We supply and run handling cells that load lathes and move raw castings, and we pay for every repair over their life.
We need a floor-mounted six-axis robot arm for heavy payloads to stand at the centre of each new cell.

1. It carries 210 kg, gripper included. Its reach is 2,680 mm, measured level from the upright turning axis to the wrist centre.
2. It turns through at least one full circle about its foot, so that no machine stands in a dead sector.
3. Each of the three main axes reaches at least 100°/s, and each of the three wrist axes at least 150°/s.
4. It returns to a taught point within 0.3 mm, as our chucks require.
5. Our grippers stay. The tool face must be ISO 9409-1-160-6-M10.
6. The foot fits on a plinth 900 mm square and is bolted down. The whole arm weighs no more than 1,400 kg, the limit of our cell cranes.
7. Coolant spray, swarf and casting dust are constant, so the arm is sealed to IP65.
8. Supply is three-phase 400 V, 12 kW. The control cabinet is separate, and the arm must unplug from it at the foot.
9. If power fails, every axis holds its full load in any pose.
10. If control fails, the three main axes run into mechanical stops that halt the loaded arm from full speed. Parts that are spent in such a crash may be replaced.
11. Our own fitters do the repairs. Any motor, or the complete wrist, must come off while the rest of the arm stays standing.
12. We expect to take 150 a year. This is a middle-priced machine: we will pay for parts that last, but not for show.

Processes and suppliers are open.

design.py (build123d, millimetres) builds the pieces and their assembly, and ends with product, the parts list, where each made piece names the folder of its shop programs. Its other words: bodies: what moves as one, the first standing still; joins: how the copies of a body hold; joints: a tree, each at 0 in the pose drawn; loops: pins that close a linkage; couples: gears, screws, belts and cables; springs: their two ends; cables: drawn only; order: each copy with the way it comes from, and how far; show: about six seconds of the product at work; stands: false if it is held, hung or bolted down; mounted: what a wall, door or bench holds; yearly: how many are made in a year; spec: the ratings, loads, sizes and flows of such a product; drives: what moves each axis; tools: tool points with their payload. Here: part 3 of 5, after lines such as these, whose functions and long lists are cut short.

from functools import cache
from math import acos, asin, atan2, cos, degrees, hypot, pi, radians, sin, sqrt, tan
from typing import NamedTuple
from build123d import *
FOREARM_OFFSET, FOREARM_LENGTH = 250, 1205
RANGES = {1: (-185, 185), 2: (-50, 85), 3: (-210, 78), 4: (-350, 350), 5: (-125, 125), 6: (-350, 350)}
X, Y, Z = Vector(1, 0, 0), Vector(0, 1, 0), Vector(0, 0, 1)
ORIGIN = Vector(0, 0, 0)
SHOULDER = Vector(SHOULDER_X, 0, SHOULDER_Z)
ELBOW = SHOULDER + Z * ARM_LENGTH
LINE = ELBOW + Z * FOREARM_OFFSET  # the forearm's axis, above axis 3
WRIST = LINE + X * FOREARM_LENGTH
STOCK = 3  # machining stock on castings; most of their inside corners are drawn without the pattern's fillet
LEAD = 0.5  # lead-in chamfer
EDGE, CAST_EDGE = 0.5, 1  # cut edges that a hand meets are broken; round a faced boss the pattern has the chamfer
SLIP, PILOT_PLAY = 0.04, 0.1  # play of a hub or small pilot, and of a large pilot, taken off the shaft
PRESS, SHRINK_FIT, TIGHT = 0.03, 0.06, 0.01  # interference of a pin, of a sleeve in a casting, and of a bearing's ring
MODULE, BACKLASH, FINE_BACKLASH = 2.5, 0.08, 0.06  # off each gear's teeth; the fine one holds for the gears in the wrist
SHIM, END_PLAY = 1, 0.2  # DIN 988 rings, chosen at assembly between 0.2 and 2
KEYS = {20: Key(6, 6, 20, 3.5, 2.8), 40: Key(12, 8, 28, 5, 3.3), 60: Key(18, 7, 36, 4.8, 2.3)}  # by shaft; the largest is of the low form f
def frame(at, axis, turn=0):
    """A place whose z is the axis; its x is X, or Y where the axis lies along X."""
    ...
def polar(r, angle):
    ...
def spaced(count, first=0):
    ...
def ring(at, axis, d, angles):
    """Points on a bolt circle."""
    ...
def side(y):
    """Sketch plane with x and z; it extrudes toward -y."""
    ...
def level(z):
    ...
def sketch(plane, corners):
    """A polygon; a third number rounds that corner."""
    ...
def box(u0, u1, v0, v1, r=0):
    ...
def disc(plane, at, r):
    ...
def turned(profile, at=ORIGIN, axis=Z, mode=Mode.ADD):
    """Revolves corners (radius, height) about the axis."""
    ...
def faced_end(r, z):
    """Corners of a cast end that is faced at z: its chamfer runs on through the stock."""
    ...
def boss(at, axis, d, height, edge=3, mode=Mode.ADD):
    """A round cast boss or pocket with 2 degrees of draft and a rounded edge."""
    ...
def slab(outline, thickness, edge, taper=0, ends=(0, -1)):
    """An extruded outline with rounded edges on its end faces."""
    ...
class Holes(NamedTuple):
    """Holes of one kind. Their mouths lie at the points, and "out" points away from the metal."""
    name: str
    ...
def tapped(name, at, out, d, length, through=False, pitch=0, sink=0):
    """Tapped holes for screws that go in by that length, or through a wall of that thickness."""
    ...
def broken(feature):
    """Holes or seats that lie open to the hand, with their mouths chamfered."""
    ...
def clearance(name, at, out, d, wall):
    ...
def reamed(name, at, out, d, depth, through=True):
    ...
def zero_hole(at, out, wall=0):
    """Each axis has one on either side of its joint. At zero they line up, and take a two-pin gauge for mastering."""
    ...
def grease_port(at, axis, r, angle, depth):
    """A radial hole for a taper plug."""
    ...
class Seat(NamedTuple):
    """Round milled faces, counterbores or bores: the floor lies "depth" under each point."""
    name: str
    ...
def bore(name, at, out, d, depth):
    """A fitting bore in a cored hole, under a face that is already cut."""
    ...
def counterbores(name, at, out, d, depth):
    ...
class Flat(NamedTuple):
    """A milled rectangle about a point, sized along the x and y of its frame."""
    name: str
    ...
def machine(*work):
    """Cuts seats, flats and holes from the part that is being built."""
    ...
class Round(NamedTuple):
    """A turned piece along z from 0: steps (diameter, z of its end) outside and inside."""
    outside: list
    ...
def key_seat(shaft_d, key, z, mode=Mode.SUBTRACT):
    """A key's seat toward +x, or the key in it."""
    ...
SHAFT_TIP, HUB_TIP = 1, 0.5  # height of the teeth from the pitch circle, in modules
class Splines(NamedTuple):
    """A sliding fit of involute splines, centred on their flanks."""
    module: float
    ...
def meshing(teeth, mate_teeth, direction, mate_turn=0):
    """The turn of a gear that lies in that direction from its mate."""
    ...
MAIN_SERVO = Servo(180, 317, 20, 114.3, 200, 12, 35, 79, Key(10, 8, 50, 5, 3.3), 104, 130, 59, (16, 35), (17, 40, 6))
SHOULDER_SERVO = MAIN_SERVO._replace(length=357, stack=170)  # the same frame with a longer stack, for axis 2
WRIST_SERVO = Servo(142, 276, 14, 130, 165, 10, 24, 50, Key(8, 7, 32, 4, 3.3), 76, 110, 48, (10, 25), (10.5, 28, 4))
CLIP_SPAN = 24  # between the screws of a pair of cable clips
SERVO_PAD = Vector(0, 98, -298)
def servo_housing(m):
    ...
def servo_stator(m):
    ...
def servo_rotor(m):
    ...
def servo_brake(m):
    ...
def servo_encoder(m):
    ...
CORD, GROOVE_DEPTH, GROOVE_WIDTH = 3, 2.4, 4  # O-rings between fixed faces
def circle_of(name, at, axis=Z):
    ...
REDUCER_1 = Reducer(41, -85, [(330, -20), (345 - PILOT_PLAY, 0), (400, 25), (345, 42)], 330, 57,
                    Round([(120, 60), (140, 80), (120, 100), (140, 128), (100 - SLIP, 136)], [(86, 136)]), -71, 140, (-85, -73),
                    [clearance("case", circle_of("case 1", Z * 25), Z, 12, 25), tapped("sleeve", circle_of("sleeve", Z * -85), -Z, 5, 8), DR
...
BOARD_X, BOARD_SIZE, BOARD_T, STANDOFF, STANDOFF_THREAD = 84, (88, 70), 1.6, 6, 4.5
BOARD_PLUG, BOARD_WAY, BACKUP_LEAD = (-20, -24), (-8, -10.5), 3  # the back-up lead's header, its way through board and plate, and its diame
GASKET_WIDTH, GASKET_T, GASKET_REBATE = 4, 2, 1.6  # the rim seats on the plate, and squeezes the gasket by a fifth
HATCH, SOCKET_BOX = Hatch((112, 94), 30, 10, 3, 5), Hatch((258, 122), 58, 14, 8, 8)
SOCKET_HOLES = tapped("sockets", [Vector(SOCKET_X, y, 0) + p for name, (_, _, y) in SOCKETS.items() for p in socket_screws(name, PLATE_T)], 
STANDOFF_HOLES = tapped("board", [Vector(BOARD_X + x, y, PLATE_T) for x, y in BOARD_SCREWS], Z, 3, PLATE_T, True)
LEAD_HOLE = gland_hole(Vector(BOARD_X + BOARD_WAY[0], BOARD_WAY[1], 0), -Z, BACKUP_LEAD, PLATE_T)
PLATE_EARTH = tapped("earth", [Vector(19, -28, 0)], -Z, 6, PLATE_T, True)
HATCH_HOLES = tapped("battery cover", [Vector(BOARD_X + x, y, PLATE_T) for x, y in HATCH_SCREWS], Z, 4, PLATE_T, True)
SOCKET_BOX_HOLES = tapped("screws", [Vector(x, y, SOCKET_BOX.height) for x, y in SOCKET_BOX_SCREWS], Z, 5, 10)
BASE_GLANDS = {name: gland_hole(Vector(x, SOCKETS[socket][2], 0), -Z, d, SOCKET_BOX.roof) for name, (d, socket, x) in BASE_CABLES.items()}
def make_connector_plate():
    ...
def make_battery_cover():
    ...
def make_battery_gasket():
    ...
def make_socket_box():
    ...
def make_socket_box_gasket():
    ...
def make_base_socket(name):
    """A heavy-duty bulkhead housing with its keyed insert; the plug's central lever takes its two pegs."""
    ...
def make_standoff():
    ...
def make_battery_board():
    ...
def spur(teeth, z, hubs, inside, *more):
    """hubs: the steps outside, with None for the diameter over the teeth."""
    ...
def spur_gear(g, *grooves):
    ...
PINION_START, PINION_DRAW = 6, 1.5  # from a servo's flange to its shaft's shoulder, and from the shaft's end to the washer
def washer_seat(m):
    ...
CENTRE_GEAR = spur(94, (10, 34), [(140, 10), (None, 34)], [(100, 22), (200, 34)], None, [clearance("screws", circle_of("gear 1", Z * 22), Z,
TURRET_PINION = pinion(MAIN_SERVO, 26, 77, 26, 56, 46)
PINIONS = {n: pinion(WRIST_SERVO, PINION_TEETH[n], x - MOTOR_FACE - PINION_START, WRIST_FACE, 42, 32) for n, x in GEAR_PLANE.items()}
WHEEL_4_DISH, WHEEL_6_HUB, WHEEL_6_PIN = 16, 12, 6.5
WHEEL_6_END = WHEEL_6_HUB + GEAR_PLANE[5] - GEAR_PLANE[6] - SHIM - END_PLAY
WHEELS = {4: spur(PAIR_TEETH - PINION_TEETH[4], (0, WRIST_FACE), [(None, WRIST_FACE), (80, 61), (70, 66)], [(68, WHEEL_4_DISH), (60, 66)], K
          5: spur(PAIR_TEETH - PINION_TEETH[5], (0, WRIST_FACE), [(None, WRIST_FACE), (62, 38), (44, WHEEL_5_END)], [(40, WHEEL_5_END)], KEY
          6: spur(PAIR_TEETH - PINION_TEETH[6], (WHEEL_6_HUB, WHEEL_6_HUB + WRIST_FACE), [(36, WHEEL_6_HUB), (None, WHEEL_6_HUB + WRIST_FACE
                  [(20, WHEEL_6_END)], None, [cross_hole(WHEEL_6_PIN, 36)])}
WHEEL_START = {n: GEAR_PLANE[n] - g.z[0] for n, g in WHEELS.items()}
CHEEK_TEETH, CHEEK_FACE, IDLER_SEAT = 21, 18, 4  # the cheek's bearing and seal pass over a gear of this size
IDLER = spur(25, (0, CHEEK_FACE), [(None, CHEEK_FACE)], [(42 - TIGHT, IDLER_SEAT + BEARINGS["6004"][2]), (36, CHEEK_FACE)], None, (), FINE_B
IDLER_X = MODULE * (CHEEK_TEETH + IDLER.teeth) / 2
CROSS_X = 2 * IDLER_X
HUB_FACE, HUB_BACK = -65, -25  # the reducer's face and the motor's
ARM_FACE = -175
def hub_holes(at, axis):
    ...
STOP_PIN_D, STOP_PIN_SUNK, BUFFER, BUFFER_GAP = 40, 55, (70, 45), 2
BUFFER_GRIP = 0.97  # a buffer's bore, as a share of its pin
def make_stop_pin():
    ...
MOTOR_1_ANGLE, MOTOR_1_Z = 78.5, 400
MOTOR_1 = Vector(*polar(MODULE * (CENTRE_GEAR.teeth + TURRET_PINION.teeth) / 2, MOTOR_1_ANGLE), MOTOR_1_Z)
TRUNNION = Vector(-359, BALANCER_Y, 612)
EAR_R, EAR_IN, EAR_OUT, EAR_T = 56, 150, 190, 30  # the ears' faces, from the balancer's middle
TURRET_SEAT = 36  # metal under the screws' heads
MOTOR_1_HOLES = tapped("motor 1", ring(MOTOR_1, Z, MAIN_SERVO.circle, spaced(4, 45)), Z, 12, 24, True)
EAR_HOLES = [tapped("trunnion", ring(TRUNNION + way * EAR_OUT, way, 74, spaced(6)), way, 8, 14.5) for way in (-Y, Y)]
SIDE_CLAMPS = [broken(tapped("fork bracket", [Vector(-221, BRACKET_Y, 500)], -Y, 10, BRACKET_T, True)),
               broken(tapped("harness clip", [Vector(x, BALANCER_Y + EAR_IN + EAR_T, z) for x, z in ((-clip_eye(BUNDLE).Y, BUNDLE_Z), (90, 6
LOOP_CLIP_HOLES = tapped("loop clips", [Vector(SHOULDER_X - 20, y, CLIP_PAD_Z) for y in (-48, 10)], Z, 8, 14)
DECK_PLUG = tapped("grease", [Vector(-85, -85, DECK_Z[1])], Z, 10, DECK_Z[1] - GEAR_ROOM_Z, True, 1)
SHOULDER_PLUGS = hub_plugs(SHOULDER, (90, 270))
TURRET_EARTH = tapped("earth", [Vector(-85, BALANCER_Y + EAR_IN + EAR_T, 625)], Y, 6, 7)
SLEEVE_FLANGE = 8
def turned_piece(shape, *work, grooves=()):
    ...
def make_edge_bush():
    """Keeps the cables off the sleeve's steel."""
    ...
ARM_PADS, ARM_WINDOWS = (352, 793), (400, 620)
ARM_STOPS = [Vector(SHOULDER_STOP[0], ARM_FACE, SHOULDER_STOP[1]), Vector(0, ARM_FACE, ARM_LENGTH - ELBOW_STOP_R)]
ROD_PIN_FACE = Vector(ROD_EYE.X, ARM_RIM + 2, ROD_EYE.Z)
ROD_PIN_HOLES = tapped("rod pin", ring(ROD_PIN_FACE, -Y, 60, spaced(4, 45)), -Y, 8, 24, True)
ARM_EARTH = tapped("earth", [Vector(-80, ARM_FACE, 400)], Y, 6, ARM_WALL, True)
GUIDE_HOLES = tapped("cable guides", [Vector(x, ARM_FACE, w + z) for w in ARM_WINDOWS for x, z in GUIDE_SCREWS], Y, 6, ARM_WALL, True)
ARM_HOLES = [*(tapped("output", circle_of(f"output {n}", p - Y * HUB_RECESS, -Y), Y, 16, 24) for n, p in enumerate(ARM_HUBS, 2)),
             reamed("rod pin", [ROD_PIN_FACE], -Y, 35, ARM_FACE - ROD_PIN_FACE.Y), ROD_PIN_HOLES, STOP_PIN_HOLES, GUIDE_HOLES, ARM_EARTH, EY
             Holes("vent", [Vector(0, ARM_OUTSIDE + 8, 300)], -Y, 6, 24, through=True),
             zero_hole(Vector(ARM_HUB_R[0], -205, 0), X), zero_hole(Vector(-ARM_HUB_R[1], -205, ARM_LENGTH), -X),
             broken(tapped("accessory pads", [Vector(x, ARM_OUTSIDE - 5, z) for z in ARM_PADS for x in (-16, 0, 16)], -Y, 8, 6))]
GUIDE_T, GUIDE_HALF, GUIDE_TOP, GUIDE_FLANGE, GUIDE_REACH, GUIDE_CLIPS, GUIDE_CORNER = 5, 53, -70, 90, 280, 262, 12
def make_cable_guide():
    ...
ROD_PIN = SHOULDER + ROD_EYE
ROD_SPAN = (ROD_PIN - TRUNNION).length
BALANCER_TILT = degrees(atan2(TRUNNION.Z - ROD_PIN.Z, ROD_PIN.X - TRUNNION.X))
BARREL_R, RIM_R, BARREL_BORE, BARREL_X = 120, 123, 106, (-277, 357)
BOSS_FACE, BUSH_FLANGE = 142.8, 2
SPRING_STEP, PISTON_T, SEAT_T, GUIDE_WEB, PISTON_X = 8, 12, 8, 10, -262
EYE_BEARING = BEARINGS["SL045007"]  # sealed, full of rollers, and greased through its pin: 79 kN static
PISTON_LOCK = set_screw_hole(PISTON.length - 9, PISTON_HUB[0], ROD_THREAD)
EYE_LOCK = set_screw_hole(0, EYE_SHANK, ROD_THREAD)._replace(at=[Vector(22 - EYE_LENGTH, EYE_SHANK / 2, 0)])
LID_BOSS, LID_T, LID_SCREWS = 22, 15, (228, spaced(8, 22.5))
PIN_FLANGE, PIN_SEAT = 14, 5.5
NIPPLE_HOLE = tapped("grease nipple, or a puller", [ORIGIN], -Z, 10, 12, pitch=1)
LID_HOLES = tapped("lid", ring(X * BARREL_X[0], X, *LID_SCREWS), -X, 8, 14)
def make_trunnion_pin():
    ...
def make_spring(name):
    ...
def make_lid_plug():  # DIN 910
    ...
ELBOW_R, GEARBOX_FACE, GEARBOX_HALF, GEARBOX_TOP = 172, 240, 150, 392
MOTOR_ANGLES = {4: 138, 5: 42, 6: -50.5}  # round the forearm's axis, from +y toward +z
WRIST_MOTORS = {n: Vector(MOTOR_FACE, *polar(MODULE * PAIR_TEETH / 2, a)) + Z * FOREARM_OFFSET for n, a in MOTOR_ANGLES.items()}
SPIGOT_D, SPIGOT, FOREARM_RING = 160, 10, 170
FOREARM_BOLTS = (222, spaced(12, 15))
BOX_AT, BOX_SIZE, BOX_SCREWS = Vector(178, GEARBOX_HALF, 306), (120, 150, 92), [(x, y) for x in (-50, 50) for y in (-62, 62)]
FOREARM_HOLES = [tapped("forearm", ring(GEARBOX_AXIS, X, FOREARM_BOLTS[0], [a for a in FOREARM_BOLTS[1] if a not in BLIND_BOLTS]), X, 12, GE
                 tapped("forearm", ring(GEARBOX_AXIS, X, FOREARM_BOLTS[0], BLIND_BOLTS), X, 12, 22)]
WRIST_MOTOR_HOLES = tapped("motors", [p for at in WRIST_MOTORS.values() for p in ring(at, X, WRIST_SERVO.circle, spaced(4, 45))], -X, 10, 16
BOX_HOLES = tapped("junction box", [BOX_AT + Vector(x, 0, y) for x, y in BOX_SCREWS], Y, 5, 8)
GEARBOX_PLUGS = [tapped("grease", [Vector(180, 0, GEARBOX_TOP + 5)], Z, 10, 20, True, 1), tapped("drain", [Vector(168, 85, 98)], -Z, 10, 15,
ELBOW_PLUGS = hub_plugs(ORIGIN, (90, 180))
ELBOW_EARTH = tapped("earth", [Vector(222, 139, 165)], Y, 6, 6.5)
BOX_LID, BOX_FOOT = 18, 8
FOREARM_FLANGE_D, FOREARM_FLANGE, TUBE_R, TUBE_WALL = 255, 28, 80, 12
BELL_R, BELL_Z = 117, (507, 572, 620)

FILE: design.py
FOREARM_OUTSIDE = [(SPIGOT_D / 2 - 1, -SPIGOT), ((SPIGOT_D - PILOT_PLAY) / 2, 1 - SPIGOT), ((SPIGOT_D - PILOT_PLAY) / 2, 0), (FOREARM_FLANGE_D / 2, 0)]
FOREARM_SEAT_D, FOREARM_BEARING = BEARINGS["6912"][1] - TIGHT, WHEEL_START[4] + WHEELS[4].blank.length - GEARBOX_FACE
FOREARM_BEARING_Z, FOREARM_GROOVE = FOREARM_BEARING + BEARINGS["6912"][2], FOREARM_BEARING - CIRCLIPS["Forearm"].width
# A lip seal at each end keeps the grease in the elbow's gearbox and in reducer 4. Each goes on after the outer tube, from its own end, closed side first
BULKHEAD_Z, CORED_R, REAR_SEAL_Z = (562, 576), 36, FOREARM_BEARING_Z + 12
BELL_BORE = (180, 32)  # the axis 4 reducer's pilot
FOREARM_SCREWS = ring(Z * FOREARM_FLANGE, Z, *FOREARM_BOLTS)
CASE_4_HOLES = tapped("reducer", circle_of("case 4", Z * BELL_Z[2]), Z, 8, 14)
BELL_PLUGS = [grease_port(Z * (BULKHEAD_Z[1] + 7), Z, BELL_R, a, 32) for a in (-45, 45)]
FOREARM_DRAIN = grease_port(Z * 90, Z, TUBE_R, -90, TUBE_WALL + 3)  # of the dry room between the seals
FOREARM_WORK = [clearance("flange", FOREARM_SCREWS, Z, 12, FOREARM_FLANGE), CASE_4_HOLES, *BELL_PLUGS, FOREARM_DRAIN, zero_hole(Vector(-BELL_R, 0, 595), -X),
                broken(tapped("accessory bosses", [Vector(0, TUBE_R + 17, z) for z in (140, 399)], Y, 10, 12))]
FOREARM_BACK_FACE = 99  # radius down to which the flange is faced for its screws
FOREARM_EDGES = [(FOREARM_FLANGE_D / 2, FOREARM_FLANGE), (FOREARM_BACK_FACE, FOREARM_FLANGE + STOCK)]  # radius and z of the two corners that this leaves


@cache
def forearm_casting():
    f, s, inner = FOREARM_FLANGE_D / 2, STOCK, TUBE_R - TUBE_WALL
    with BuildPart() as forearm:
        turned([(CORED_R, -SPIGOT - s), (SPIGOT_D / 2 + s, -SPIGOT - s), (SPIGOT_D / 2 + s, -s), (f, -s), (f, FOREARM_FLANGE + 1.5), (FOREARM_BACK_FACE, FOREARM_FLANGE + s), (FOREARM_BACK_FACE - 7, FOREARM_FLANGE + s + 0.3, 4),
                (86, 42, 20), (TUBE_R, 62, 60), (TUBE_R, BELL_Z[0], 30), (BELL_R, BELL_Z[1], 10), (BELL_R, BELL_Z[2] + s),
                (BELL_BORE[0] / 2 - s, BELL_Z[2] + s), (BELL_BORE[0] / 2 - s, BULKHEAD_Z[1], 2), (CORED_R, BULKHEAD_Z[1]), (CORED_R, BULKHEAD_Z[0]),
                (95, BULKHEAD_Z[0] - 2, 6), (inner, BELL_Z[0] + 4, 30), (inner, 34, 5), (56, 34, 5), (54, REAR_SEAL_Z + 5, 4), (CORED_R, REAR_SEAL_Z + 5)])
        for z in (140, 399):
            boss(Vector(0, TUBE_R - 6, z), Y, 26, 23, 2)
            fillet(forearm.edges(Select.NEW), 4)
    return forearm.part


def make_forearm():
    r, end, seat = BELL_BORE[0] / 2, BELL_Z[2], FOREARM_SEAT_D / 2
    seal_r, seal_z = SEALS["Forearm"][1] / 2, BULKHEAD_Z[1]
    with BuildPart() as forearm:
        add(forearm_casting())
        turned([(0, -20), (140, -20), (140, 0), *FOREARM_OUTSIDE[-2::-1], (seat + 1, -SPIGOT), (seat, 1 - SPIGOT), (seat, FOREARM_BEARING_Z),
                (seal_r + LEAD, FOREARM_BEARING_Z), (seal_r, FOREARM_BEARING_Z + 1), (seal_r, REAR_SEAL_Z), (0, REAR_SEAL_Z)], mode=Mode.SUBTRACT)
        turned(box(FOREARM_BACK_FACE, 140, FOREARM_FLANGE, FOREARM_FLANGE + 6), mode=Mode.SUBTRACT)
        for radius, z in FOREARM_EDGES:
            turned([(radius, z - EDGE), (radius, z), (radius - EDGE, z)], mode=Mode.SUBTRACT)
        turned([(0, end + 5), (140, end + 5), (140, end), (r + 1, end), (r, end - 1), (r, end - BELL_BORE[1]), (0, end - BELL_BORE[1])], mode=Mode.SUBTRACT)
        turned([(0, seal_z), (seal_r + 1, seal_z), (seal_r, seal_z - 1), (seal_r, seal_z - SEALS["Forearm"][2]), (0, seal_z - SEALS["Forearm"][2])], mode=Mode.SUBTRACT)
        turned(CIRCLIPS["Forearm"].section(FOREARM_GROOVE), mode=Mode.SUBTRACT)
        machine(*FOREARM_WORK)
    return forearm.part


# ---------------------------------------------------------------- the three drive shafts
REDUCER_4_X = GEARBOX_FACE + BELL_Z[2]  # from axis 3
# The three long shafts have all their bearings in the forearm, and plug into the wrist: the outer tube by its key into reducer 4, the other two by splines
# into the short shafts that carry the mitre gears. So the wrist comes off with reducer 4 as one unit, by the sixteen screws round the bell
OUTER_START, OUTER_END = WHEEL_START[4] + WHEEL_4_DISH, REDUCER_4_X + 20
TUBE_SPLINES, SHAFT_SPLINES = Splines(1.25, 28, 30), Splines(1, 17, 24)
WRIST_TUBE_X, WRIST_SHAFT_X = REDUCER_4_X + REDUCER_4.face + 4, REDUCER_4_X + REDUCER_4.face + 53
OUTER_LENGTH = OUTER_END - OUTER_START
MIDDLE_LENGTH = WRIST_TUBE_X + TUBE_SPLINES.length + 1 - WHEEL_START[5]
INNER_LENGTH = WRIST_SHAFT_X + SHAFT_SPLINES.length + 1 - WHEEL_START[6]

OUTER_SEAT, LAND = WHEELS[4].blank.length - WHEEL_4_DISH, SEALS["Forearm"][0]  # both lands are hardened and plunge-ground
OUTER_TUBE = Round([(60 - SLIP, OUTER_SEAT), (60 + TIGHT, OUTER_SEAT + BEARINGS["6912"][2]), (LAND, OUTER_SEAT + 32), (LAND + 1, OUTER_LENGTH - 76), (LAND, OUTER_LENGTH - 51), (60 - SLIP, OUTER_LENGTH)],
                   [(52 - TIGHT, BEARINGS["6808"][2]), (47, OUTER_LENGTH - BEARINGS["6808"][2]), (52 - TIGHT, OUTER_LENGTH)], (LAND,))
STEADY_SEAT = 100  # a third bearing this deep in the middle tube steadies wheel 6, and keeps the inner shaft from whirling
MIDDLE_GROOVE, INNER_GROOVE = OUTER_END - WHEEL_START[5], WHEEL_START[5] + MIDDLE_LENGTH - WHEEL_START[6]  # each is held between its wheel and a snap ring
MIDDLE_TUBE = Round([(40 - SLIP, 38), (40 + TIGHT, 49), (42, MIDDLE_GROOVE - 9), (40 + TIGHT, MIDDLE_GROOVE + 5), (TUBE_SPLINES.d(SHAFT_TIP), MIDDLE_LENGTH)],
                    [(32 - TIGHT, BEARINGS["6804"][2]), (27 - TIGHT, STEADY_SEAT), (24, MIDDLE_LENGTH - BEARINGS["6704"][2]), (27 - TIGHT, MIDDLE_LENGTH)])
INNER_SHAFT = Round([(20, INNER_GROOVE + 4), (SHAFT_SPLINES.d(SHAFT_TIP), INNER_LENGTH)])
# Behind the first small mitre gear a needle bearing takes the tooth force (2.3 kN at peak, against 20 static) and a needle thrust bearing its thrust
WRIST_TUBE_LENGTH, WRIST_TUBE_SEAT = (FOREARM_LENGTH - behind - WRIST_TUBE_X for behind in (SMALL_MITRE.seat + THRUST[2], LARGE_MITRE.seat))
WRIST_SHAFT_SEAT = 40
WRIST_SHAFT_BEARING = WRIST_SHAFT_X + WRIST_SHAFT_SEAT - WRIST_TUBE_X
WRIST_TUBE = Round([(50 + TIGHT, 9), (54, 50), (46, WRIST_TUBE_SEAT - BEARINGS["6008"][2]), (40 + TIGHT, WRIST_TUBE_SEAT), (40 - SLIP, WRIST_TUBE_LENGTH)],
                   [(TUBE_SPLINES.d(-HUB_TIP), WRIST_SHAFT_BEARING - 1), (32 - TIGHT, WRIST_SHAFT_BEARING + BEARINGS["6804"][2]),
                    (28, WRIST_SHAFT_BEARING + 9), (24, WRIST_TUBE_LENGTH - NEEDLE_BEARING_L - LEAD), (NEEDLE_BEARING_OD - TIGHT, WRIST_TUBE_LENGTH)])
WRIST_SHAFT = Round([(28, WRIST_SHAFT_SEAT - 1), (23, WRIST_SHAFT_SEAT), (20 + TIGHT, WRIST_SHAFT_SEAT + 8), (20 - TIGHT, FOREARM_LENGTH - SHAFT_MITRE.front + END_PLAY / 2 - WRIST_SHAFT_X)])
SPLINE_SOCKET = Holes("spline socket", [ORIGIN], -Z, SHAFT_SPLINES.d(-HUB_TIP), SHAFT_SPLINES.length + 6, sink=SHAFT_SPLINES.d(1.5))
OUTER_KEYS = [(60, 29), (60, OUTER_LENGTH - 29)]  # diameter, place
MIDDLE_KEY, MITRE_KEY = (40, 23), (40, FOREARM_LENGTH - LARGE_MITRE.key - WRIST_TUBE_X)
SHAFT_KEY = (20, FOREARM_LENGTH - SHAFT_MITRE.key - WRIST_SHAFT_X)
END_WASHER = (8.4, 24, 2)  # seats on the wrist shaft's end
WHEEL_6_HOLE, END_HOLE = cross_hole(WHEEL_6_PIN, 20), tapped("end screw", [Z * WRIST_SHAFT.length], Z, 8, 14)


def make_outer_tube():
    with BuildPart() as tube:
        turned(OUTER_TUBE.profile())
        for d, z in OUTER_KEYS:
            key_seat(d, KEYS[d], z)
    return tube.part


def make_middle_tube():
    with BuildPart() as tube:
        add(turned_piece(MIDDLE_TUBE, grooves=[CIRCLIPS["Middle tube"].section(MIDDLE_GROOVE), TUBE_SPLINES.neck(MIDDLE_LENGTH)]))
        TUBE_SPLINES.cut_shaft(MIDDLE_LENGTH)
        key_seat(MIDDLE_KEY[0], KEYS[MIDDLE_KEY[0]], MIDDLE_KEY[1])
    return tube.part


def make_inner_shaft():
    with BuildPart() as shaft:
        add(turned_piece(INNER_SHAFT, WHEEL_6_HOLE, grooves=[CIRCLIPS["Inner shaft"].section(INNER_GROOVE), SHAFT_SPLINES.neck(INNER_LENGTH)]))
        SHAFT_SPLINES.cut_shaft(INNER_LENGTH)
    return shaft.part


def make_wrist_tube():
    with BuildPart() as tube:
        turned(WRIST_TUBE.profile())
        TUBE_SPLINES.cut_hub()
        key_seat(MITRE_KEY[0], KEYS[MITRE_KEY[0]], MITRE_KEY[1])
    return tube.part


def make_wrist_shaft():
    with BuildPart() as shaft:
        add(turned_piece(WRIST_SHAFT, SPLINE_SOCKET, END_HOLE))
        SHAFT_SPLINES.cut_hub()
        key_seat(SHAFT_KEY[0], KEYS[SHAFT_KEY[0]], SHAFT_KEY[1])
    return shaft.part


# ---------------------------------------------------------------- wrist, from the crossing of axes 4, 5 and 6
OUTPUT_4_X = REDUCER_4_X + REDUCER_4.face - FOREARM_LENGTH
CUP_R, CUP_X, NECK_R, NECK_X, THROAT_R = 101.5, (-296, -212), 71, -117, 52
CASE_R, CASE_Y, WRIST_DRUM_R, DRUM_Y = 55, -70, 110, (48, 78)
CARTRIDGE_GROOVE = -OUTPUT_4_X - LARGE_MITRE.seat
SLEEVE_CLOSES = 0.03  # the shrink fit of the cartridge or of a cross sleeve closes the bearing seat under it by so much
CARTRIDGE = Round([(101, 6), (90 + SHRINK_FIT, 30), (82, CARTRIDGE_GROOVE + 7)],
                  [(65 + SLEEVE_CLOSES, 15), (60, CARTRIDGE_GROOVE - BEARINGS["6008"][2]), (68 - TIGHT, CARTRIDGE_GROOVE + 7)])
CROSS_SLEEVE = Round([(60 + SHRINK_FIT, 23), (68, 27), (60 + TIGHT, 49)], [(42 + SLEEVE_CLOSES, 12), (36, 37), (42 - TIGHT, 49)])  # hardened and ground for the cheek's seal
SLEEVE_END = SMALL_MITRE.seat + CROSS_SLEEVE.length  # from the apex of the mitre gear
CHEEK_GEAR_Y = SLEEVE_END + 2
CROSS_TEETH = (CHEEK_GEAR_Y - CROSS_START, CHEEK_GEAR_Y - CROSS_START + CHEEK_FACE)
CROSS_SHAFT = spur(CHEEK_TEETH, CROSS_TEETH, [(20 - SLIP, SMALL_MITRE.end - CROSS_START), (20 + TIGHT, SLEEVE_END + SHIM + END_PLAY / 2 - CROSS_START), (25, CROSS_TEETH[0]), (None, CROSS_TEETH[1])],
                   (), None, [cross_hole(MITRE_PIN - CROSS_START, 20)], FINE_BACKLASH)  # its gear is cut on it

CASE_5_HOLES = tapped("reducer 5", circle_of("case 5", Y * DRUM_Y[1], Y), Y, 8, 14)
WRIST_PLUGS = tapped("grease", ring(Y * DRUM_Y[0], Y, 134, (-50, 50)), -Y, 10, 15, True, 1)
WRIST_SEATS = [Seat("drum face", [Y * DRUM_Y[1]], Y, 2 * WRIST_DRUM_R + 4, 0, 164), bore("reducer 5 pilot", Y * DRUM_Y[1], Y, 170, 9),
               Seat("sleeve face", [Y * CASE_Y], -Y, 84, 0, 54), bore("sleeve bore", Y * CASE_Y, -Y, 60, 25),
               Seat("cup", [X * CUP_X[0]], -X, 186, OUTPUT_4_X - 10 - CUP_X[0], 154, 0), Seat("output face", [X * OUTPUT_4_X], -X, 154, 0, 84),
               bore("output pilot", X * (OUTPUT_4_X - 10), -X, REDUCER_4.output, 10), Seat("cartridge collar", [X * OUTPUT_4_X], -X, 102, 6, 84, 0),
               bore("cartridge bore", X * (OUTPUT_4_X + 6), -X, 90, 26)]
WRIST_HOLES = [CASE_5_HOLES, tapped("output 4", circle_of("output 4", X * OUTPUT_4_X, X), -X, 12, 18)]
CUP_SPOT = Vector(0, *polar(1, 154))
WRIST_RIM_HOLES = [tapped("accessory", [X * -247 + CUP_SPOT * CUP_R], CUP_SPOT, 8, 8, sink=18),
                   zero_hole(Vector(-274, -CUP_R, 0), -Y, 9), zero_hole(Vector(0, sum(DRUM_Y) / 2, WRIST_DRUM_R), Z)]


@cache
def wrist_casting():
    s, face = STOCK, OUTPUT_4_X
    with BuildPart() as wrist:
        turned([(0, CUP_X[0]), (CUP_R, CUP_X[0], 2), (CUP_R, CUP_X[1], 5), (NECK_R, CUP_X[1] + 6, 6), (NECK_R, NECK_X, 12), (THROAT_R, NECK_X + 19, 12), (THROAT_R, 0), (0, 0)], ORIGIN, X)
        turned([(0, CASE_Y - s), (40, CASE_Y - s), (41, CASE_Y), (CASE_R, CASE_Y + 4, 6), (CASE_R, DRUM_Y[0], 6), (WRIST_DRUM_R, DRUM_Y[0], 8), (WRIST_DRUM_R, DRUM_Y[1] + s), (0, DRUM_Y[1] + s)], ORIGIN, Y)
        add(slab(sketch(Plane.XY.offset(-46), [(-200, 30), (-40, 30), (-40, DRUM_Y[1] - 2), (-120, DRUM_Y[1] - 2, 60), (-200, 50)]), 92, 8))  # fairs the neck into the drum
        boss(Vector(-147, 0, NECK_R - 8), Z, 30, 11, 2)
        turned([(0, -300), (90, -300), (90, face - 10 - s), (77, face - 10 - s), (77, face - s), (42, face - s), (42, face + 32), (57, face + 58, 10), (57, NECK_X - 8, 10),
                (44, NECK_X + 8, 10), (44, -10), (0, -10)], ORIGIN, X, Mode.SUBTRACT)
        turned([(0, -80), (27, -80), (27, -46), (46, -46, 5), (46, DRUM_Y[1] - 15), (82, DRUM_Y[1] - 15, 3), (82, 90), (0, 90)], ORIGIN, Y, Mode.SUBTRACT)
    return wrist.part


def make_wrist_body():
    with BuildPart() as wrist:
        add(wrist_casting())
        machine(*WRIST_SEATS, WRIST_PLUGS, *WRIST_HOLES, *WRIST_RIM_HOLES)
    return wrist.part


def make_cartridge():
    return turned_piece(CARTRIDGE, grooves=[CIRCLIPS["Cartridge"].section(CARTRIDGE_GROOVE)])


def make_cross_sleeve():
    return turned_piece(CROSS_SLEEVE)


def make_cross_shaft():
    return spur_gear(CROSS_SHAFT)


CHEEK_R, CHEEK_HALF, CHEEK_END, CHEEK_WALL = 90, 72, 160, 13
NEAR_CHEEK, CHEEK_FLOOR, COVER_T = (-75, -122), -95, 12
NOSE_R, NOSE_FACE = 97, 178
FAR_CHEEK = (DRUM_Y[1] + REDUCER_5.face - 8, 168)
PAD_X, PAD_HALF = (118, NOSE_FACE), 58
COVER_SCREWS = [*(polar(CHEEK_R - 7, a) for a in (80, 125, 162, 198, 235, 280)), *((x, s * (CHEEK_HALF - 7)) for x in (75, 128) for s in (-1, 1))]
IDLER_FLOOR, IDLER_FOOT, IDLER_BEARING = CHEEK_FLOOR + 2, 16, CHEEK_GEAR_Y + IDLER_SEAT
IDLER_PIN_GROOVE = IDLER_FOOT + IDLER_BEARING + IDLER_FLOOR + BEARINGS["6004"][2]
IDLER_PIN_D = 18
IDLER_PIN = Round([(IDLER_PIN_D + PRESS, IDLER_FOOT), (25, IDLER_FOOT + IDLER_BEARING + IDLER_FLOOR), (20 + TIGHT, IDLER_PIN_GROOVE + 3)])

PAD_SCREW, PAD_SCREWS = 16, [Vector(x, FAR_CHEEK[0], z) for x in (132, 162) for z in (-43, 43)]  # their grip passes the torque of axis 5 to the hand
PAD_PIN, DOWEL, DOWEL_DEPTH = Vector(148, FAR_CHEEK[0], 0), (10, 32), 18  # reducer 5 centres the far cheek; one pin, relieved toward the axis, only clocks it
COVER_HOLES = tapped("cover", [Vector(x, NEAR_CHEEK[1], z) for x, z in COVER_SCREWS], -Y, 6, 10.5)
NOSE_PLUGS = [broken(grease_port(X * 148.5, X, NOSE_R + 1, a, 68)) for a in (-60, 60)]
CHEEK_PLUGS = [broken(tapped("grease", [Vector(101, (CHEEK_FLOOR + NEAR_CHEEK[1]) / 2, 0) + way * CHEEK_HALF], way, 10, CHEEK_WALL, True, 1)) for way in (-Z, Z)]
PAD_HOLES = tapped("cheek", PAD_SCREWS, Y, PAD_SCREW, 24)
CASE_6_HOLES = tapped("reducer 6", circle_of("case 6", X * NOSE_FACE, X), X, 8, 15)
PITCH_SEATS = [Flat("cover face", Vector(35, NEAR_CHEEK[1], 0), -Y, (260, 190)),
               Seat("bearing", [Y * CHEEK_FLOOR], -Y, 85 - TIGHT, 12, 74, 0, True), Seat("seal", [Y * (CHEEK_FLOOR + 12)], -Y, 80, 9, 74, 0, True),
               Seat("idler seat", [Vector(IDLER_X, IDLER_FLOOR, 0)], -Y, 26, 0, 0, IDLER_FLOOR - CHEEK_FLOOR),
               Seat("sleeve collar", [Vector(CROSS_X, CHEEK_FLOOR, 0)], -Y, 69, CASE_Y - CHEEK_FLOOR, 54, 0), bore("sleeve bore", Vector(CROSS_X, CASE_Y, 0), -Y, 60, 25),
               Flat("cheek pad", Vector(sum(PAD_X) / 2 + 2, FAR_CHEEK[0], 0), Y, (76, 2 * PAD_HALF + 12)),
               Seat("reducer face", [X * NOSE_FACE], X, 310, 0, 144), bore("reducer 6 pilot", X * NOSE_FACE, X, 150, 16)]
PITCH_HOLES = [COVER_HOLES, CASE_6_HOLES, reamed("idler pin", [Vector(IDLER_X, IDLER_FLOOR, 0)], -Y, IDLER_PIN_D, NEAR_CHEEK[0] - IDLER_FLOOR),
               PAD_HOLES, reamed("dowel", [PAD_PIN], Y, DOWEL[0], DOWEL_DEPTH, False), *NOSE_PLUGS, *CHEEK_PLUGS, zero_hole(Vector(169, 0, NOSE_R), Z)]


def cheek_outline(plane, inset=0, half=CHEEK_HALF, end=CHEEK_END, corner=34):
    with BuildSketch(plane) as outline:
        Circle(CHEEK_R - inset)
        with Locations(((end - inset) / 2, 0)):
            Rectangle(end - inset, 2 * (half - inset))
        fillet(outline.vertices().group_by(Axis.X)[-1], corner - inset)
        fillet([v for v in outline.vertices() if abs(hypot(v.X, v.Y) - CHEEK_R + inset) < 0.01 and abs(v.Y) > 1], 70 + inset)
    return outline.sketch


@cache
def pitch_casting():
    s = STOCK
    with BuildPart() as nose:
        turned([(0, CROSS_X + 2), (35, CROSS_X + 2), (92, 134, 6), (NOSE_R + 1, 142, 6), *faced_end(NOSE_R - 1, NOSE_FACE)], ORIGIN, X)
        for angle in RANGES[5]:  # room for the neck at both ends of the range
            with Locations(Rot(0, angle - 90, 0)):
                Cylinder(NECK_R + 5, 220, align=(Align.CENTER, Align.CENTER, Align.MIN), mode=Mode.SUBTRACT)
            fillet(nose.edges(Select.NEW), 2)
    with BuildPart() as housing:
        add(nose.part)
        turned([(0, NEAR_CHEEK[0] - 5), (38, NEAR_CHEEK[0] - 5), (38, 36, 20), (0, 36)], X * CROSS_X, Y)
        add(slab(cheek_outline(side(NEAR_CHEEK[0])), NEAR_CHEEK[0] - NEAR_CHEEK[1] + s, 4, ends=[0]))
        extrude(sketch(side(NEAR_CHEEK[0] + 20), box(CROSS_X + 6, CHEEK_END - 4, -40, 40, 8)), amount=24)
        extrude(sketch(side(FAR_CHEEK[0] + s), box(PAD_X[0], PAD_X[1] + s, -PAD_HALF, PAD_HALF, 12)), amount=FAR_CHEEK[0] + s - 75)
        chamfer(housing.faces().sort_by(Axis.Y)[-1].edges(), s + CAST_EDGE)  # cast in, so that the milled pad keeps a broken edge
        extrude(cheek_outline(side(CHEEK_FLOOR), CHEEK_WALL, end=CHEEK_END + 4), amount=40, mode=Mode.SUBTRACT)
        extrude(disc(side(NEAR_CHEEK[0] + 1), (0, 0), 37), amount=30, mode=Mode.SUBTRACT)
        turned([(0, -100), (27, -100), (27, -46), (31, -46), (31, 22, 16), (0, 22)], X * CROSS_X, Y, Mode.SUBTRACT)
        turned([(0, CROSS_X + 8), (28, CROSS_X + 8), (33, CROSS_X + 18), (33, 155), (72, 160, 3), (72, 190), (0, 190)], ORIGIN, X, Mode.SUBTRACT)
    return housing.part


def make_pitch_housing():
    with BuildPart() as housing:
        add(pitch_casting())
        machine(*PITCH_SEATS, *PITCH_HOLES)
        chamfer(housing.faces().sort_by(Axis.Y)[0].outer_wire().edges(), EDGE)
    return housing.part


def make_idler_pin():
    return turned_piece(IDLER_PIN, grooves=[CIRCLIPS["Idler pin"].section(IDLER_PIN_GROOVE)])


def make_locating_pin():
    d, length = DOWEL
    with BuildPart() as pin:
        turned(Round([(d + PRESS, length / 2 - 1), (d - TIGHT, length)]).profile())
        for way in (-1, 1):
            extrude(sketch(level(length / 2), [(way * 1.5, d / 2), (way * 3.5, 0), (way * 1.5, -d / 2), (way * d, -d / 2), (way * d, d / 2)]), amount=length, dir=Z, mode=Mode.SUBTRACT)
    return pin.part


COVER_EDGE, COVER_SEAT = 5, 5.5  # the cover closes on liquid gasket
COVER_WORK = [counterbores("screws", [Vector(x, y, COVER_T) for x, y in COVER_SCREWS], Z, 6, COVER_T - COVER_SEAT),
              clearance("screws", [Vector(x, y, COVER_T) for x, y in COVER_SCREWS], Z, 6, COVER_T), Seat("field", [Z * COVER_T], Z, 128, 2, 0, 0)]


def make_gear_cover():
    with BuildPart() as cover:
        add(slab(cheek_outline(Plane.XY, -1), COVER_T, COVER_EDGE, ends=[-1]))
        machine(*COVER_WORK)
    return cover.part


# The far cheek's z runs along axis 5, from its inner face
FAR_T = FAR_CHEEK[1] - FAR_CHEEK[0]
FAR_SEAT, PAD_SEAT = 20, FAR_T - PAD_SCREW  # metal from the inner face to the screws' heads
FAR_SCREWS, FAR_PAD_SCREWS = circle_of("output 5", Z * FAR_T), [Vector(p.X, -p.Z, FAR_T) for p in PAD_SCREWS]
FAR_CORNER = 18
FAR_CLAMPS = broken(tapped("jacking", [Vector(90, y, FAR_T) for y in (-36, 36)], Z, 8, FAR_T, True))
FAR_SEATS = [Flat("pad face", X * 149, -Z, (70, 150)), Seat("output pilot", [ORIGIN], -Z, REDUCER_5.output, 8, 0, 0, True), Seat("relief", [Z * 8], -Z, 76, 6, 0, 0),
             broken(counterbores("screws", FAR_SCREWS, Z, 12, FAR_T - FAR_SEAT)), broken(counterbores("pad screws", FAR_PAD_SCREWS, Z, PAD_SCREW, FAR_T - PAD_SEAT))]
FAR_HOLES = [clearance("screws", FAR_SCREWS, Z, 12, FAR_T), clearance("pad screws", FAR_PAD_SCREWS, Z, PAD_SCREW, FAR_T),
             reamed("dowel", [X * PAD_PIN.X], -Z, DOWEL[0], DOWEL_DEPTH, False), zero_hole(Vector(0, -CHEEK_R, 18), -Y)]


def far_outline():
    return cheek_outline(Plane.XY, 0, PAD_HALF + 4, NOSE_FACE + 2, FAR_CORNER)


@cache
def far_cheek_casting():
    with BuildPart() as cheek:
        add(slab(far_outline(), FAR_T, 6, 2, [-1]))
        extrude(sketch(Plane.XY, box(*PAD_X, -PAD_HALF, PAD_HALF, FAR_CORNER)), amount=-STOCK, taper=5)
    return cheek.part


def make_far_cheek():
    with BuildPart() as cheek:
        add(far_cheek_casting())
        machine(*FAR_SEATS, FAR_CLAMPS, *FAR_HOLES)
        chamfer(cheek.faces().sort_by(Axis.Z)[0].outer_wire().edges(), EDGE)
    return cheek.part


# Tool face to ISO 9409-1-160-6-M10
FLANGE_D, FLANGE_T, FLANGE_SEAT = 200, 32, 21
TOOL_FLANGE = Round([(FLANGE_D, FLANGE_T)], [(REDUCER_6.output, 8), (40, FLANGE_T - 8), (100, FLANGE_T)])
FLANGE_WORK = [broken(counterbores("screws", circle_of("output 6", Z * FLANGE_T), Z, 10, FLANGE_T - FLANGE_SEAT)), clearance("screws", circle_of("output 6", Z * FLANGE_T), Z, 10, FLANGE_T - 8),
               broken(tapped("tool", ring(Z * FLANGE_T, Z, 160, spaced(6, 120)), Z, 10, 15)), reamed("tool pin", ring(Z * FLANGE_T, Z, 160, [90]), Z, 10, 12, False),
               reamed("dowel", [FLANGE_DOWEL_AT + Z * 8], -Z, FLANGE_DOWEL[0] - TIGHT, 12, False), zero_hole(Vector(0, FLANGE_D / 2, 7), Y)]


def make_tool_flange():
    return turned_piece(TOOL_FLANGE, *FLANGE_WORK)


# ---------------------------------------------------------------- where the pieces lie
AT_ARM, AT_ELBOW, AT_WRIST = Pos(SHOULDER), Pos(ELBOW), Pos(WRIST)
AT_BARREL = Pos(TRUNNION) * Rot(0, BALANCER_TILT, 0)
AT_PLATE = frame(Vector(PANEL_X, 0, PANEL_Z), -X)
AT_BOARD = AT_PLATE * Pos(BOARD_X, 0, PLATE_T + STANDOFF)
AT_HATCH = AT_PLATE * frame(Vector(BOARD_X, 0, PLATE_T + HATCH.height), -Z)
AT_SOCKET_BOX = AT_PLATE * Pos(0, 0, -SOCKET_BOX.height)
AT_SOCKETS = {name: AT_PLATE * Pos(SOCKET_X, y, PLATE_T) for name, (_, _, y) in SOCKETS.items()}
AT_BLADE = frame(Vector(STOP_X, STOP_BLADE / 2, BLADE_Z), -Y)
AT_PADS = [AT_BLADE * Pos(0, STOP_PAD_Z, z) * Rot(flip, 0, 0) for z, flip in ((STOP_BLADE, 0), (0, 180))]
AT_DRAIN = frame(DRAIN_AT, -Y)
AT_SLEEVE = Pos(0, 0, SHELF_Z + REDUCER_1.back - SLEEVE_FLANGE)
AT_BOX = frame(ELBOW + BOX_AT, Y)
ROD_WAY = (ROD_PIN - TRUNNION).normalized()


def on_line(x, turn=0):
    """On the forearm's axis, from axis 3."""
    return frame(LINE + X * x, X, turn)


def on_rod(x):
    return AT_BARREL * frame(X * x, X)


def in_cheek(x, y, turn=0):
    """On an axis across the wrist, so far toward the near cheek."""
    return frame(WRIST + Vector(x, -y, 0), -Y, turn)


AT_FOREARM = on_line(GEARBOX_FACE)
AT_LID = on_rod(BARREL_X[0] - LID_BOSS - LID_T)
AT_EYE = AT_BARREL * frame(X * ROD_SPAN, -Y)
AT_TRUNNION_PINS = [frame(TRUNNION + way * (EAR_OUT + PIN_FLANGE), -way) for way in (-Y, Y)]
AT_ROD_PIN = frame(SHOULDER + ROD_PIN_FACE - Y * PIN_FLANGE, Y)
AT_REDUCER = {1: Pos(0, 0, SHELF_Z), 2: frame(SHOULDER + Y * HUB_FACE, -Y), 3: frame(ELBOW + Y * HUB_FACE, -Y),
              4: on_line(REDUCER_4_X), 5: frame(WRIST + Y * DRUM_Y[1], Y), 6: frame(WRIST + X * NOSE_FACE, X)}
AT_MOTOR = {1: frame(MOTOR_1, -Z), 2: frame(SHOULDER + Y * HUB_BACK, -Y), 3: frame(ELBOW + Y * HUB_BACK, -Y),
            **{n: frame(ELBOW + at, X) for n, at in WRIST_MOTORS.items()}}
AT_HOUSING = {n: place * Rot(0, 0, 180 * (n in (1, 2, 4))) for n, place in AT_MOTOR.items()}  # sockets toward the harness
ROTOR_TURN = {1: -meshing(TURRET_PINION.teeth, CENTRE_GEAR.teeth, MOTOR_1_ANGLE), **{n: meshing(PINIONS[n].teeth, WHEELS[n].teeth, a) for n, a in MOTOR_ANGLES.items()}}
AT_ROTOR = {n: place * Rot(0, 0, ROTOR_TURN.get(n, 0)) for n, place in AT_MOTOR.items()}
AT_PINION = {n: AT_ROTOR[n] * Pos(0, 0, PINION_START) for n in ROTOR_TURN}
AT_WHEEL = {n: on_line(x) for n, x in WHEEL_START.items()}  # the middle tube and the inner shaft start with their wheels
AT_OUTER_TUBE, AT_CARTRIDGE = on_line(OUTER_START), on_line(FOREARM_LENGTH + OUTPUT_4_X)
AT_WRIST_TUBE, AT_WRIST_SHAFT = on_line(WRIST_TUBE_X), on_line(WRIST_SHAFT_X)
MAIN, SMALL, HUBS, CROSSES = (1, 3), (4, 5, 6), (2, 3), (0, CROSS_X)
MOTORS = {1: ("Main", 1), 2: ("Shoulder", 1), 3: ("Main", 2), **{n: ("Wrist", n - 3) for n in SMALL}}  # kind and copy
SERVOS = {"Main": MAIN_SERVO, "Shoulder": SHOULDER_SERVO, "Wrist": WRIST_SERVO}
LARGE_TURN, SMALL_TURN = 180 / LARGE_MITRE.teeth, 180 / SMALL_MITRE.teeth  # half a pitch
AT_CROSS = [in_cheek(x, CROSS_START, -SMALL_TURN) for x in CROSSES]
AT_LARGE_MITRE, AT_INPUT_MITRE, AT_INPUT_5 = frame(WRIST, X), frame(WRIST, -Y, LARGE_TURN), AT_REDUCER[5] * Rot(0, 0, -LARGE_TURN)
AT_SMALL_MITRES = [*(frame(WRIST + X * x, Y, SMALL_TURN) for x in CROSSES), frame(WRIST + X * CROSS_X, -X)]
AT_IDLER = in_cheek(IDLER_X, CHEEK_GEAR_Y, meshing(IDLER.teeth, CHEEK_TEETH, 0, -SMALL_TURN))
AT_IDLER_PIN = in_cheek(IDLER_X, -IDLER_FLOOR - IDLER_FOOT)
AT_GUIDES = [frame(SHOULDER + Vector(0, ARM_FACE, z), Y) for z in ARM_WINDOWS]
AT_STOPS = [frame(SHOULDER + at - Y * STOP_PIN_SUNK, Y) for at in ARM_STOPS]

AT_BEARINGS = {
    "6912": [AT_FOREARM * Pos(0, 0, FOREARM_BEARING), in_cheek(0, SLEEVE_END - BEARINGS["6912"][2])],
    "6808": [AT_OUTER_TUBE, on_line(OUTER_END - BEARINGS["6808"][2])],
    "6804": [AT_WHEEL[5], on_line(WRIST_SHAFT_X + WRIST_SHAFT_SEAT)],
    "6704": [AT_WHEEL[5] * Pos(0, 0, z - BEARINGS["6704"][2]) for z in (STEADY_SEAT, MIDDLE_LENGTH)],
    "6810": [on_line(WRIST_TUBE_X + WRIST_TUBE.outside[0][1] - BEARINGS["6810"][2])],
    "6008": [AT_CARTRIDGE * Pos(0, 0, CARTRIDGE_GROOVE - BEARINGS["6008"][2])],
    "6004": [*(in_cheek(x, y) for x in CROSSES for y in (SMALL_MITRE.seat, SLEEVE_END - BEARINGS["6004"][2])), in_cheek(IDLER_X, IDLER_BEARING)],
    "SL045007": [AT_EYE * Pos(0, 0, -EYE_BEARING[2] / 2)]}
AT_CIRCLIPS = {"Idler pin": AT_IDLER_PIN * Pos(0, 0, IDLER_PIN_GROOVE), "Idler": AT_IDLER * Pos(0, 0, IDLER_SEAT - CIRCLIPS["Idler"].thickness),
               "Middle tube": on_line(OUTER_END), "Inner shaft": AT_WHEEL[6] * Pos(0, 0, INNER_GROOVE),
               "Cartridge": AT_CARTRIDGE * Pos(0, 0, CARTRIDGE_GROOVE), "Forearm": AT_FOREARM * Pos(0, 0, FOREARM_BEARING - CIRCLIPS["Forearm"].thickness) * Rot(0, 0, 180)}
AT_NEEDLES = on_line(WRIST_TUBE_X + WRIST_TUBE.inside[-2][1])
AT_FOREARM_SEALS = [AT_FOREARM * Pos(0, 0, REAR_SEAL_Z) * Rot(180, 0, 0), AT_FOREARM * Pos(0, 0, BULKHEAD_Z[1] - SEALS["Forearm"][2])]
SET_SCREW = (6, 10, 3)  # set screws go in with thread lock
SHIMS = {"Small": (20, 28, SHIM), "Large": (40, 50, SHIM)}
TRUNNION_BUSH = Round(((53, BUSH_FLANGE), (44, 26)), ((40.02, 26),))
HERE = Location()


def over(place, holes, grip=0):
    """Where the heads of screws bear, so far over these holes."""
    return [place * p for h in (holes if isinstance(holes, list) else [holes]) for p in h.places(grip)]


def in_groove(n, part):
    """The place of a reducer's O-ring."""
    z, way = sealed_face(REDUCERS[n], part)
    return AT_REDUCER[n] * Pos(0, 0, z + way * GROOVE_DEPTH / 2)


def in_seat(shaft, d, z):
    """The place of a key."""
    return [shaft * Pos(d / 2 - KEYS[d].sunk, 0, z) * Rot(0, 90, 0)]


def on_shaft(hub, hole):
    """The place of a set screw."""
    return over(hub, hole, SET_SCREW[1] + 1 - hole.depth - SLIP / 2)


def through(hub, z):
    """The place of a cross pin."""
    return [hub * frame(Vector(-PIN_LENGTH / 2, 0, z), X)]


def behind(place, g):
    """The place of a mitre gear's shim."""
    return [place * Pos(0, 0, -g.seat)]


def in_well(n, m, lift=0):
    """The place of a pinion's washer."""
    return AT_PINION[n] * Pos(0, 0, washer_seat(m) + lift)


def clip_pair(middle, out):
    """Two clips back to back, for cables along y."""
    return [frame(middle.position + X * s * CLIP_SPAN / 2, out, -90 * s) for s in (-1, 1)]

AT_EARTHS = [over(place, hole)[0] * Rot(0, 0, turn) for place, hole, turn in ((AT_PLATE, PLATE_EARTH, -90), (AT_ARM, ARM_EARTH, -90), (HERE, TURRET_EARTH, 0), (AT_ELBOW, ELBOW_EARTH, -90))]
AT_TERMINALS = [place * Pos(0, 0, EARTH_WASHER) for place in AT_EARTHS]
AT_GLANDS = {name: over(AT_SOCKET_BOX, hole)[0] for name, hole in BASE_GLANDS.items()}
AT_BUNDLE_CLIP = over(HERE, SIDE_CLAMPS[1])[0] * Rot(0, 0, -90)
AT_CLIPS = {"turret": over(HERE, LOOP_CLIP_HOLES), "lower guide": clip_pair(AT_GUIDES[0] * Pos(0, GUIDE_FLANGE, GUIDE_CLIPS), Z),
            "upper guide": clip_pair(AT_GUIDES[1] * Pos(0, GUIDE_FLANGE + GUIDE_T, GUIDE_CLIPS), -Z), "motor 3": clip_pair(AT_HOUSING[3] * Pos(SERVO_PAD), Z)}
TRUNKS = ("power", "signal")
GLAND_CABLES = {"Gland M16": 8, "Gland M25": 15, "Motor 2 gland": 17, "Gland M32": 20}
PLACES = {  # small parts, by where they sit
    "Key": {"wheel 5": in_seat(AT_WHEEL[5], *MIDDLE_KEY), "mitre": in_seat(AT_WRIST_TUBE, *MITRE_KEY), "input": in_seat(AT_INPUT_5, INPUT_MITRE.bore, INPUT_MITRE.key - DRUM_Y[1])},
    "Small key": {"mitre": in_seat(AT_WRIST_SHAFT, *SHAFT_KEY)},
    "Low key": {"wheel 4": in_seat(AT_OUTER_TUBE, *OUTER_KEYS[0]), "reducer": in_seat(AT_OUTER_TUBE, *OUTER_KEYS[1])},
    "Set screw": {"wheel 4": on_shaft(AT_WHEEL[4], *WHEELS[4].holes), "wheel 5": on_shaft(AT_WHEEL[5], *WHEELS[5].holes), "mitre": on_shaft(AT_LARGE_MITRE, mitre_set_screw(LARGE_MITRE)),
                  "input": on_shaft(AT_INPUT_MITRE, mitre_set_screw(INPUT_MITRE)), "piston": on_shaft(on_rod(PISTON_X), PISTON_LOCK), "eye": on_shaft(AT_EYE, EYE_LOCK)},
    "Cross pin": {**{name: through(place, -MITRE_PIN) for name, place in zip(("cross 1", "cross 2", "input"), AT_SMALL_MITRES)}, "wheel 6": through(AT_WHEEL[6], WHEEL_6_PIN)},
    "Large shim": {"mitre": behind(AT_LARGE_MITRE, LARGE_MITRE), "input": behind(AT_INPUT_MITRE, INPUT_MITRE)},
    "Small shim": {"mitre": behind(AT_LARGE_MITRE, SHAFT_MITRE), **{name: behind(place, SMALL_MITRE) for name, place in zip(("cross 1", "cross 2"), AT_SMALL_MITRES)},
                   "wheel 6": [AT_WHEEL[6] * Pos(0, 0, WHEEL_6_END)],
                   **{f"gear {k}": [in_cheek(x, SLEEVE_END + END_PLAY / 2)] for k, x in enumerate(CROSSES, 1)}},
    "Grease plug": {"deck": over(HERE, DECK_PLUG), "drain": [AT_DRAIN * Pos(0, 0, DRAIN_LENGTH)], "shoulder": over(HERE, SHOULDER_PLUGS), "elbow": over(AT_ELBOW, ELBOW_PLUGS),
                    "gearbox": over(AT_ELBOW, GEARBOX_PLUGS), "bell": over(AT_FOREARM, [*BELL_PLUGS, FOREARM_DRAIN], -1), "drum": over(AT_WRIST, WRIST_PLUGS),
                    "cheek": over(AT_WRIST, CHEEK_PLUGS), "nose": over(AT_WRIST, NOSE_PLUGS, -1)},
    **{f"{name.title()} clip": {where: [pair[k]] for where, pair in AT_CLIPS.items()} for k, name in enumerate(TRUNKS)},
    "Grease nipple": {"trunnions": [p for pin in AT_TRUNNION_PINS for p in over(pin, NIPPLE_HOLE)], "eye": over(AT_ROD_PIN, NIPPLE_HOLE)},
    **{gland: {"box": [place for name, place in AT_GLANDS.items() if BASE_CABLES[name][0] == d]} for gland, d in GLAND_CABLES.items()}}
# Socket cap screws, class 12.9: thread, length, places. Those of motors 2 and 3 and of the forearm reach into grease, and go in with thread sealant
SCREWS = {
    "Reducer 1 screw": (12, 45, over(HERE, CASE_1_HOLES, 25)),
    "Centre gear screw": (8, 35, over(AT_REDUCER[1], GEAR_1_HOLES, CENTRE_GEAR.holes[0].depth)),
    "Sleeve screw": (5, 16, over(AT_REDUCER[1], REDUCER_1.case_holes[1], SLEEVE_FLANGE)),
    "Turret screw": (16, 60, over(AT_REDUCER[1], REDUCER_1.output_holes, TURRET_SEAT)),
    "Motor 1 screw": (12, 40, over(HERE, MOTOR_1_HOLES, MAIN_SERVO.flange)),
    "Motor 2 screw": (12, 40, over(HERE, hub_holes(SHOULDER, 2)[1], MAIN_SERVO.flange)),
    "Motor 3 screw": (12, 40, over(HERE, hub_holes(ELBOW, 3)[1], MAIN_SERVO.flange)),
    "Reducer 2 screw": (12, 60, over(HERE, hub_holes(SHOULDER, 2)[0])),
    "Reducer 3 screw": (12, 60, over(HERE, hub_holes(ELBOW, 3)[0])),
    "Arm screw": (16, 100, over(AT_ARM, ARM_HOLES[:2], ARM_GRIP)),
    "Wrist motor screw": (10, 30, over(AT_ELBOW, WRIST_MOTOR_HOLES, WRIST_SERVO.flange)),
    "Forearm screw": (12, 50, over(AT_ELBOW, FOREARM_HOLES, FOREARM_FLANGE)),
    "Reducer 4 screw": (8, 30, over(AT_FOREARM, CASE_4_HOLES, 16)),
    "Wrist screw": (12, 80, over(AT_WRIST, WRIST_HOLES[1], 62)),
    "Reducer 5 screw": (8, 50, over(AT_WRIST, CASE_5_HOLES, 36)),
    "Cheek screw": (12, 30, over(AT_REDUCER[5], REDUCER_5.output_holes, FAR_SEAT - 8)),
    "Pad screw": (PAD_SCREW, 40, over(AT_WRIST, PAD_HOLES, PAD_SEAT)),
    "Reducer 6 screw": (8, 25, over(AT_WRIST, CASE_6_HOLES, 10)),
    "Flange screw": (10, 30, over(AT_REDUCER[6], REDUCER_6.output_holes[0], FLANGE_SEAT - 8)),
    "Cover screw": (6, 16, over(AT_WRIST, COVER_HOLES, COVER_SEAT)),
    "Near trunnion screw, thread lock": (8, 20, over(HERE, EAR_HOLES[0], PIN_SEAT)),
    "Far trunnion screw, thread lock": (8, 20, over(HERE, EAR_HOLES[1], PIN_SEAT)),
    "Rod pin screw, thread lock": (8, 20, over(AT_ARM, ROD_PIN_HOLES, PIN_SEAT)),
    "Lid screw, thread lock": (8, 20, over(AT_BARREL, LID_HOLES, 6)),
    "Connector plate screw": (6, 16, over(HERE, PANEL_HOLES, PLATE_T + EARTH_WASHER)),
    "Guide screw": (6, 16, over(AT_ARM, GUIDE_HOLES, GUIDE_T)),
    "Stop pad screw": (6, 16, [place * Pos(x, 0, STOP_PAD_SEAT) for place in AT_PADS for x in STOP_PAD_SCREWS]),
    "Main pinion screw, thread lock": (*MAIN_SERVO.end_screw, [in_well(1, MAIN_SERVO, MAIN_SERVO.washer[2])]),
    "Wrist pinion screw, thread lock": (*WRIST_SERVO.end_screw, [in_well(n, WRIST_SERVO, WRIST_SERVO.washer[2]) for n in SMALL]),
    "Mitre screw, thread lock": (8, 16, over(AT_WRIST_SHAFT, END_HOLE, END_WASHER[2])),
    "Socket box screw": (5, 16, over(AT_SOCKET_BOX, SOCKET_BOX_HOLES, PLATE_T)),
    "Socket screw": (4, 10, over(AT_PLATE, SOCKET_HOLES, 4)),
    "Board screw": (3, 5, over(AT_PLATE, STANDOFF_HOLES, STANDOFF + BOARD_T)),
    "Battery cover screw": (4, 35, over(AT_PLATE, HATCH_HOLES, HATCH.height)),
    "Earth screw": (6, 8, [place * Pos(0, 0, RING_TERMINAL_T) for place in AT_TERMINALS]),
    "Junction box screw": (5, 16, over(AT_ELBOW, BOX_HOLES, BOX_FOOT)),
    "Clip screw": (8, 12, [place * Pos(0, 0, CLIP_TAB) for pair in ([AT_BUNDLE_CLIP], *AT_CLIPS.values()) for place in pair])}


def screwed(name):
    d, length, places = SCREWS[name]
    return [place * cap_screw(d, length) for place in places]


def placed(name, part):
    return [place * part for places in PLACES[name].values() for place in places]


if __name__ == "__main__":
    main_servo, shoulder_servo, wrist_servo = ([make(m) for make in (servo_housing, servo_stator, servo_rotor, servo_brake, servo_encoder)] for m in SERVOS.values())
    middle_spring, inner_spring, forearm_seal = make_spring("Middle"), make_spring("Inner"), shaft_seal(*SEALS["Forearm"])
    small_mitre, cross_sleeve, cross_shaft = mitre_gear(SMALL_MITRE), make_cross_sleeve(), make_cross_shaft()
    trunnion_pin, lid_plug, cable_guide, edge_bush, standoff = make_trunnion_pin(), make_lid_plug(), make_cable_guide(), make_edge_bush(), make_standoff()
    stop_pad, stop_pin, buffer = make_stop_pad(), make_stop_pin(), round_part((BUFFER,), ((BUFFER_GRIP * STOP_PIN_D, BUFFER[1]),))
    shoulder_screw = make_shoulder_screw()
    terminal, terminal_sleeve = make_ring_terminal_terminal(), make_ring_terminal_sleeve()

    assembly = Compound(children=[
        HERE * make_base(),  # Base-1
        Pos(STOP_X, 0, STOP_Z) * make_stop_slide(),  # Stop slide-1
        AT_BLADE * make_stop_blade(),  # Stop blade-1
        *[place * stop_pad for place in AT_PADS],  # Stop pad
        *[place * shoulder_screw for place in STOP_HOLES.places()],  # Shoulder screw
        AT_PLATE * make_connector_plate(),  # Connector plate-1
        AT_SOCKETS["Power"] * make_base_socket("Power"),  # Power socket-1
        AT_SOCKETS["Signal"] * make_base_socket("Signal"),  # Signal socket-1
        AT_SOCKET_BOX * make_socket_box(),  # Socket box-1
        AT_SOCKET_BOX * Pos(0, 0, SOCKET_BOX.height - GASKET_REBATE) * make_socket_box_gasket(),  # Socket box gasket-1
        *placed("Gland M16", cable_gland(GLAND_CABLES["Gland M16"])),  # Gland M16
        *placed("Gland M25", cable_gland(GLAND_CABLES["Gland M25"])),  # Gland M25
        *placed("Motor 2 gland", cable_gland(GLAND_CABLES["Motor 2 gland"])),  # Motor 2 gland
        *placed("Gland M32", cable_gland(GLAND_CABLES["Gland M32"])),  # Gland M32
        *[place * standoff for place in over(AT_PLATE, STANDOFF_HOLES)],  # Standoff
        AT_BOARD * make_battery_board(),  # Battery board-1
        AT_HATCH * Pos(0, 0, HATCH.height - GASKET_REBATE) * make_battery_gasket(),  # Battery gasket-1
        AT_HATCH * make_battery_cover(),  # Battery cover-1
        over(AT_PLATE, LEAD_HOLE)[0] * cable_gland(BACKUP_LEAD),  # Battery gland-1
        *[place * washer(6.4, 11, EARTH_WASHER) for place in AT_EARTHS + over(HERE, PANEL_HOLES, PLATE_T)],  # Serrated washer
        *[place * terminal for place in AT_TERMINALS],  # Earth terminal
        *[place * terminal_sleeve for place in AT_TERMINALS],  # Earth terminal sleeve
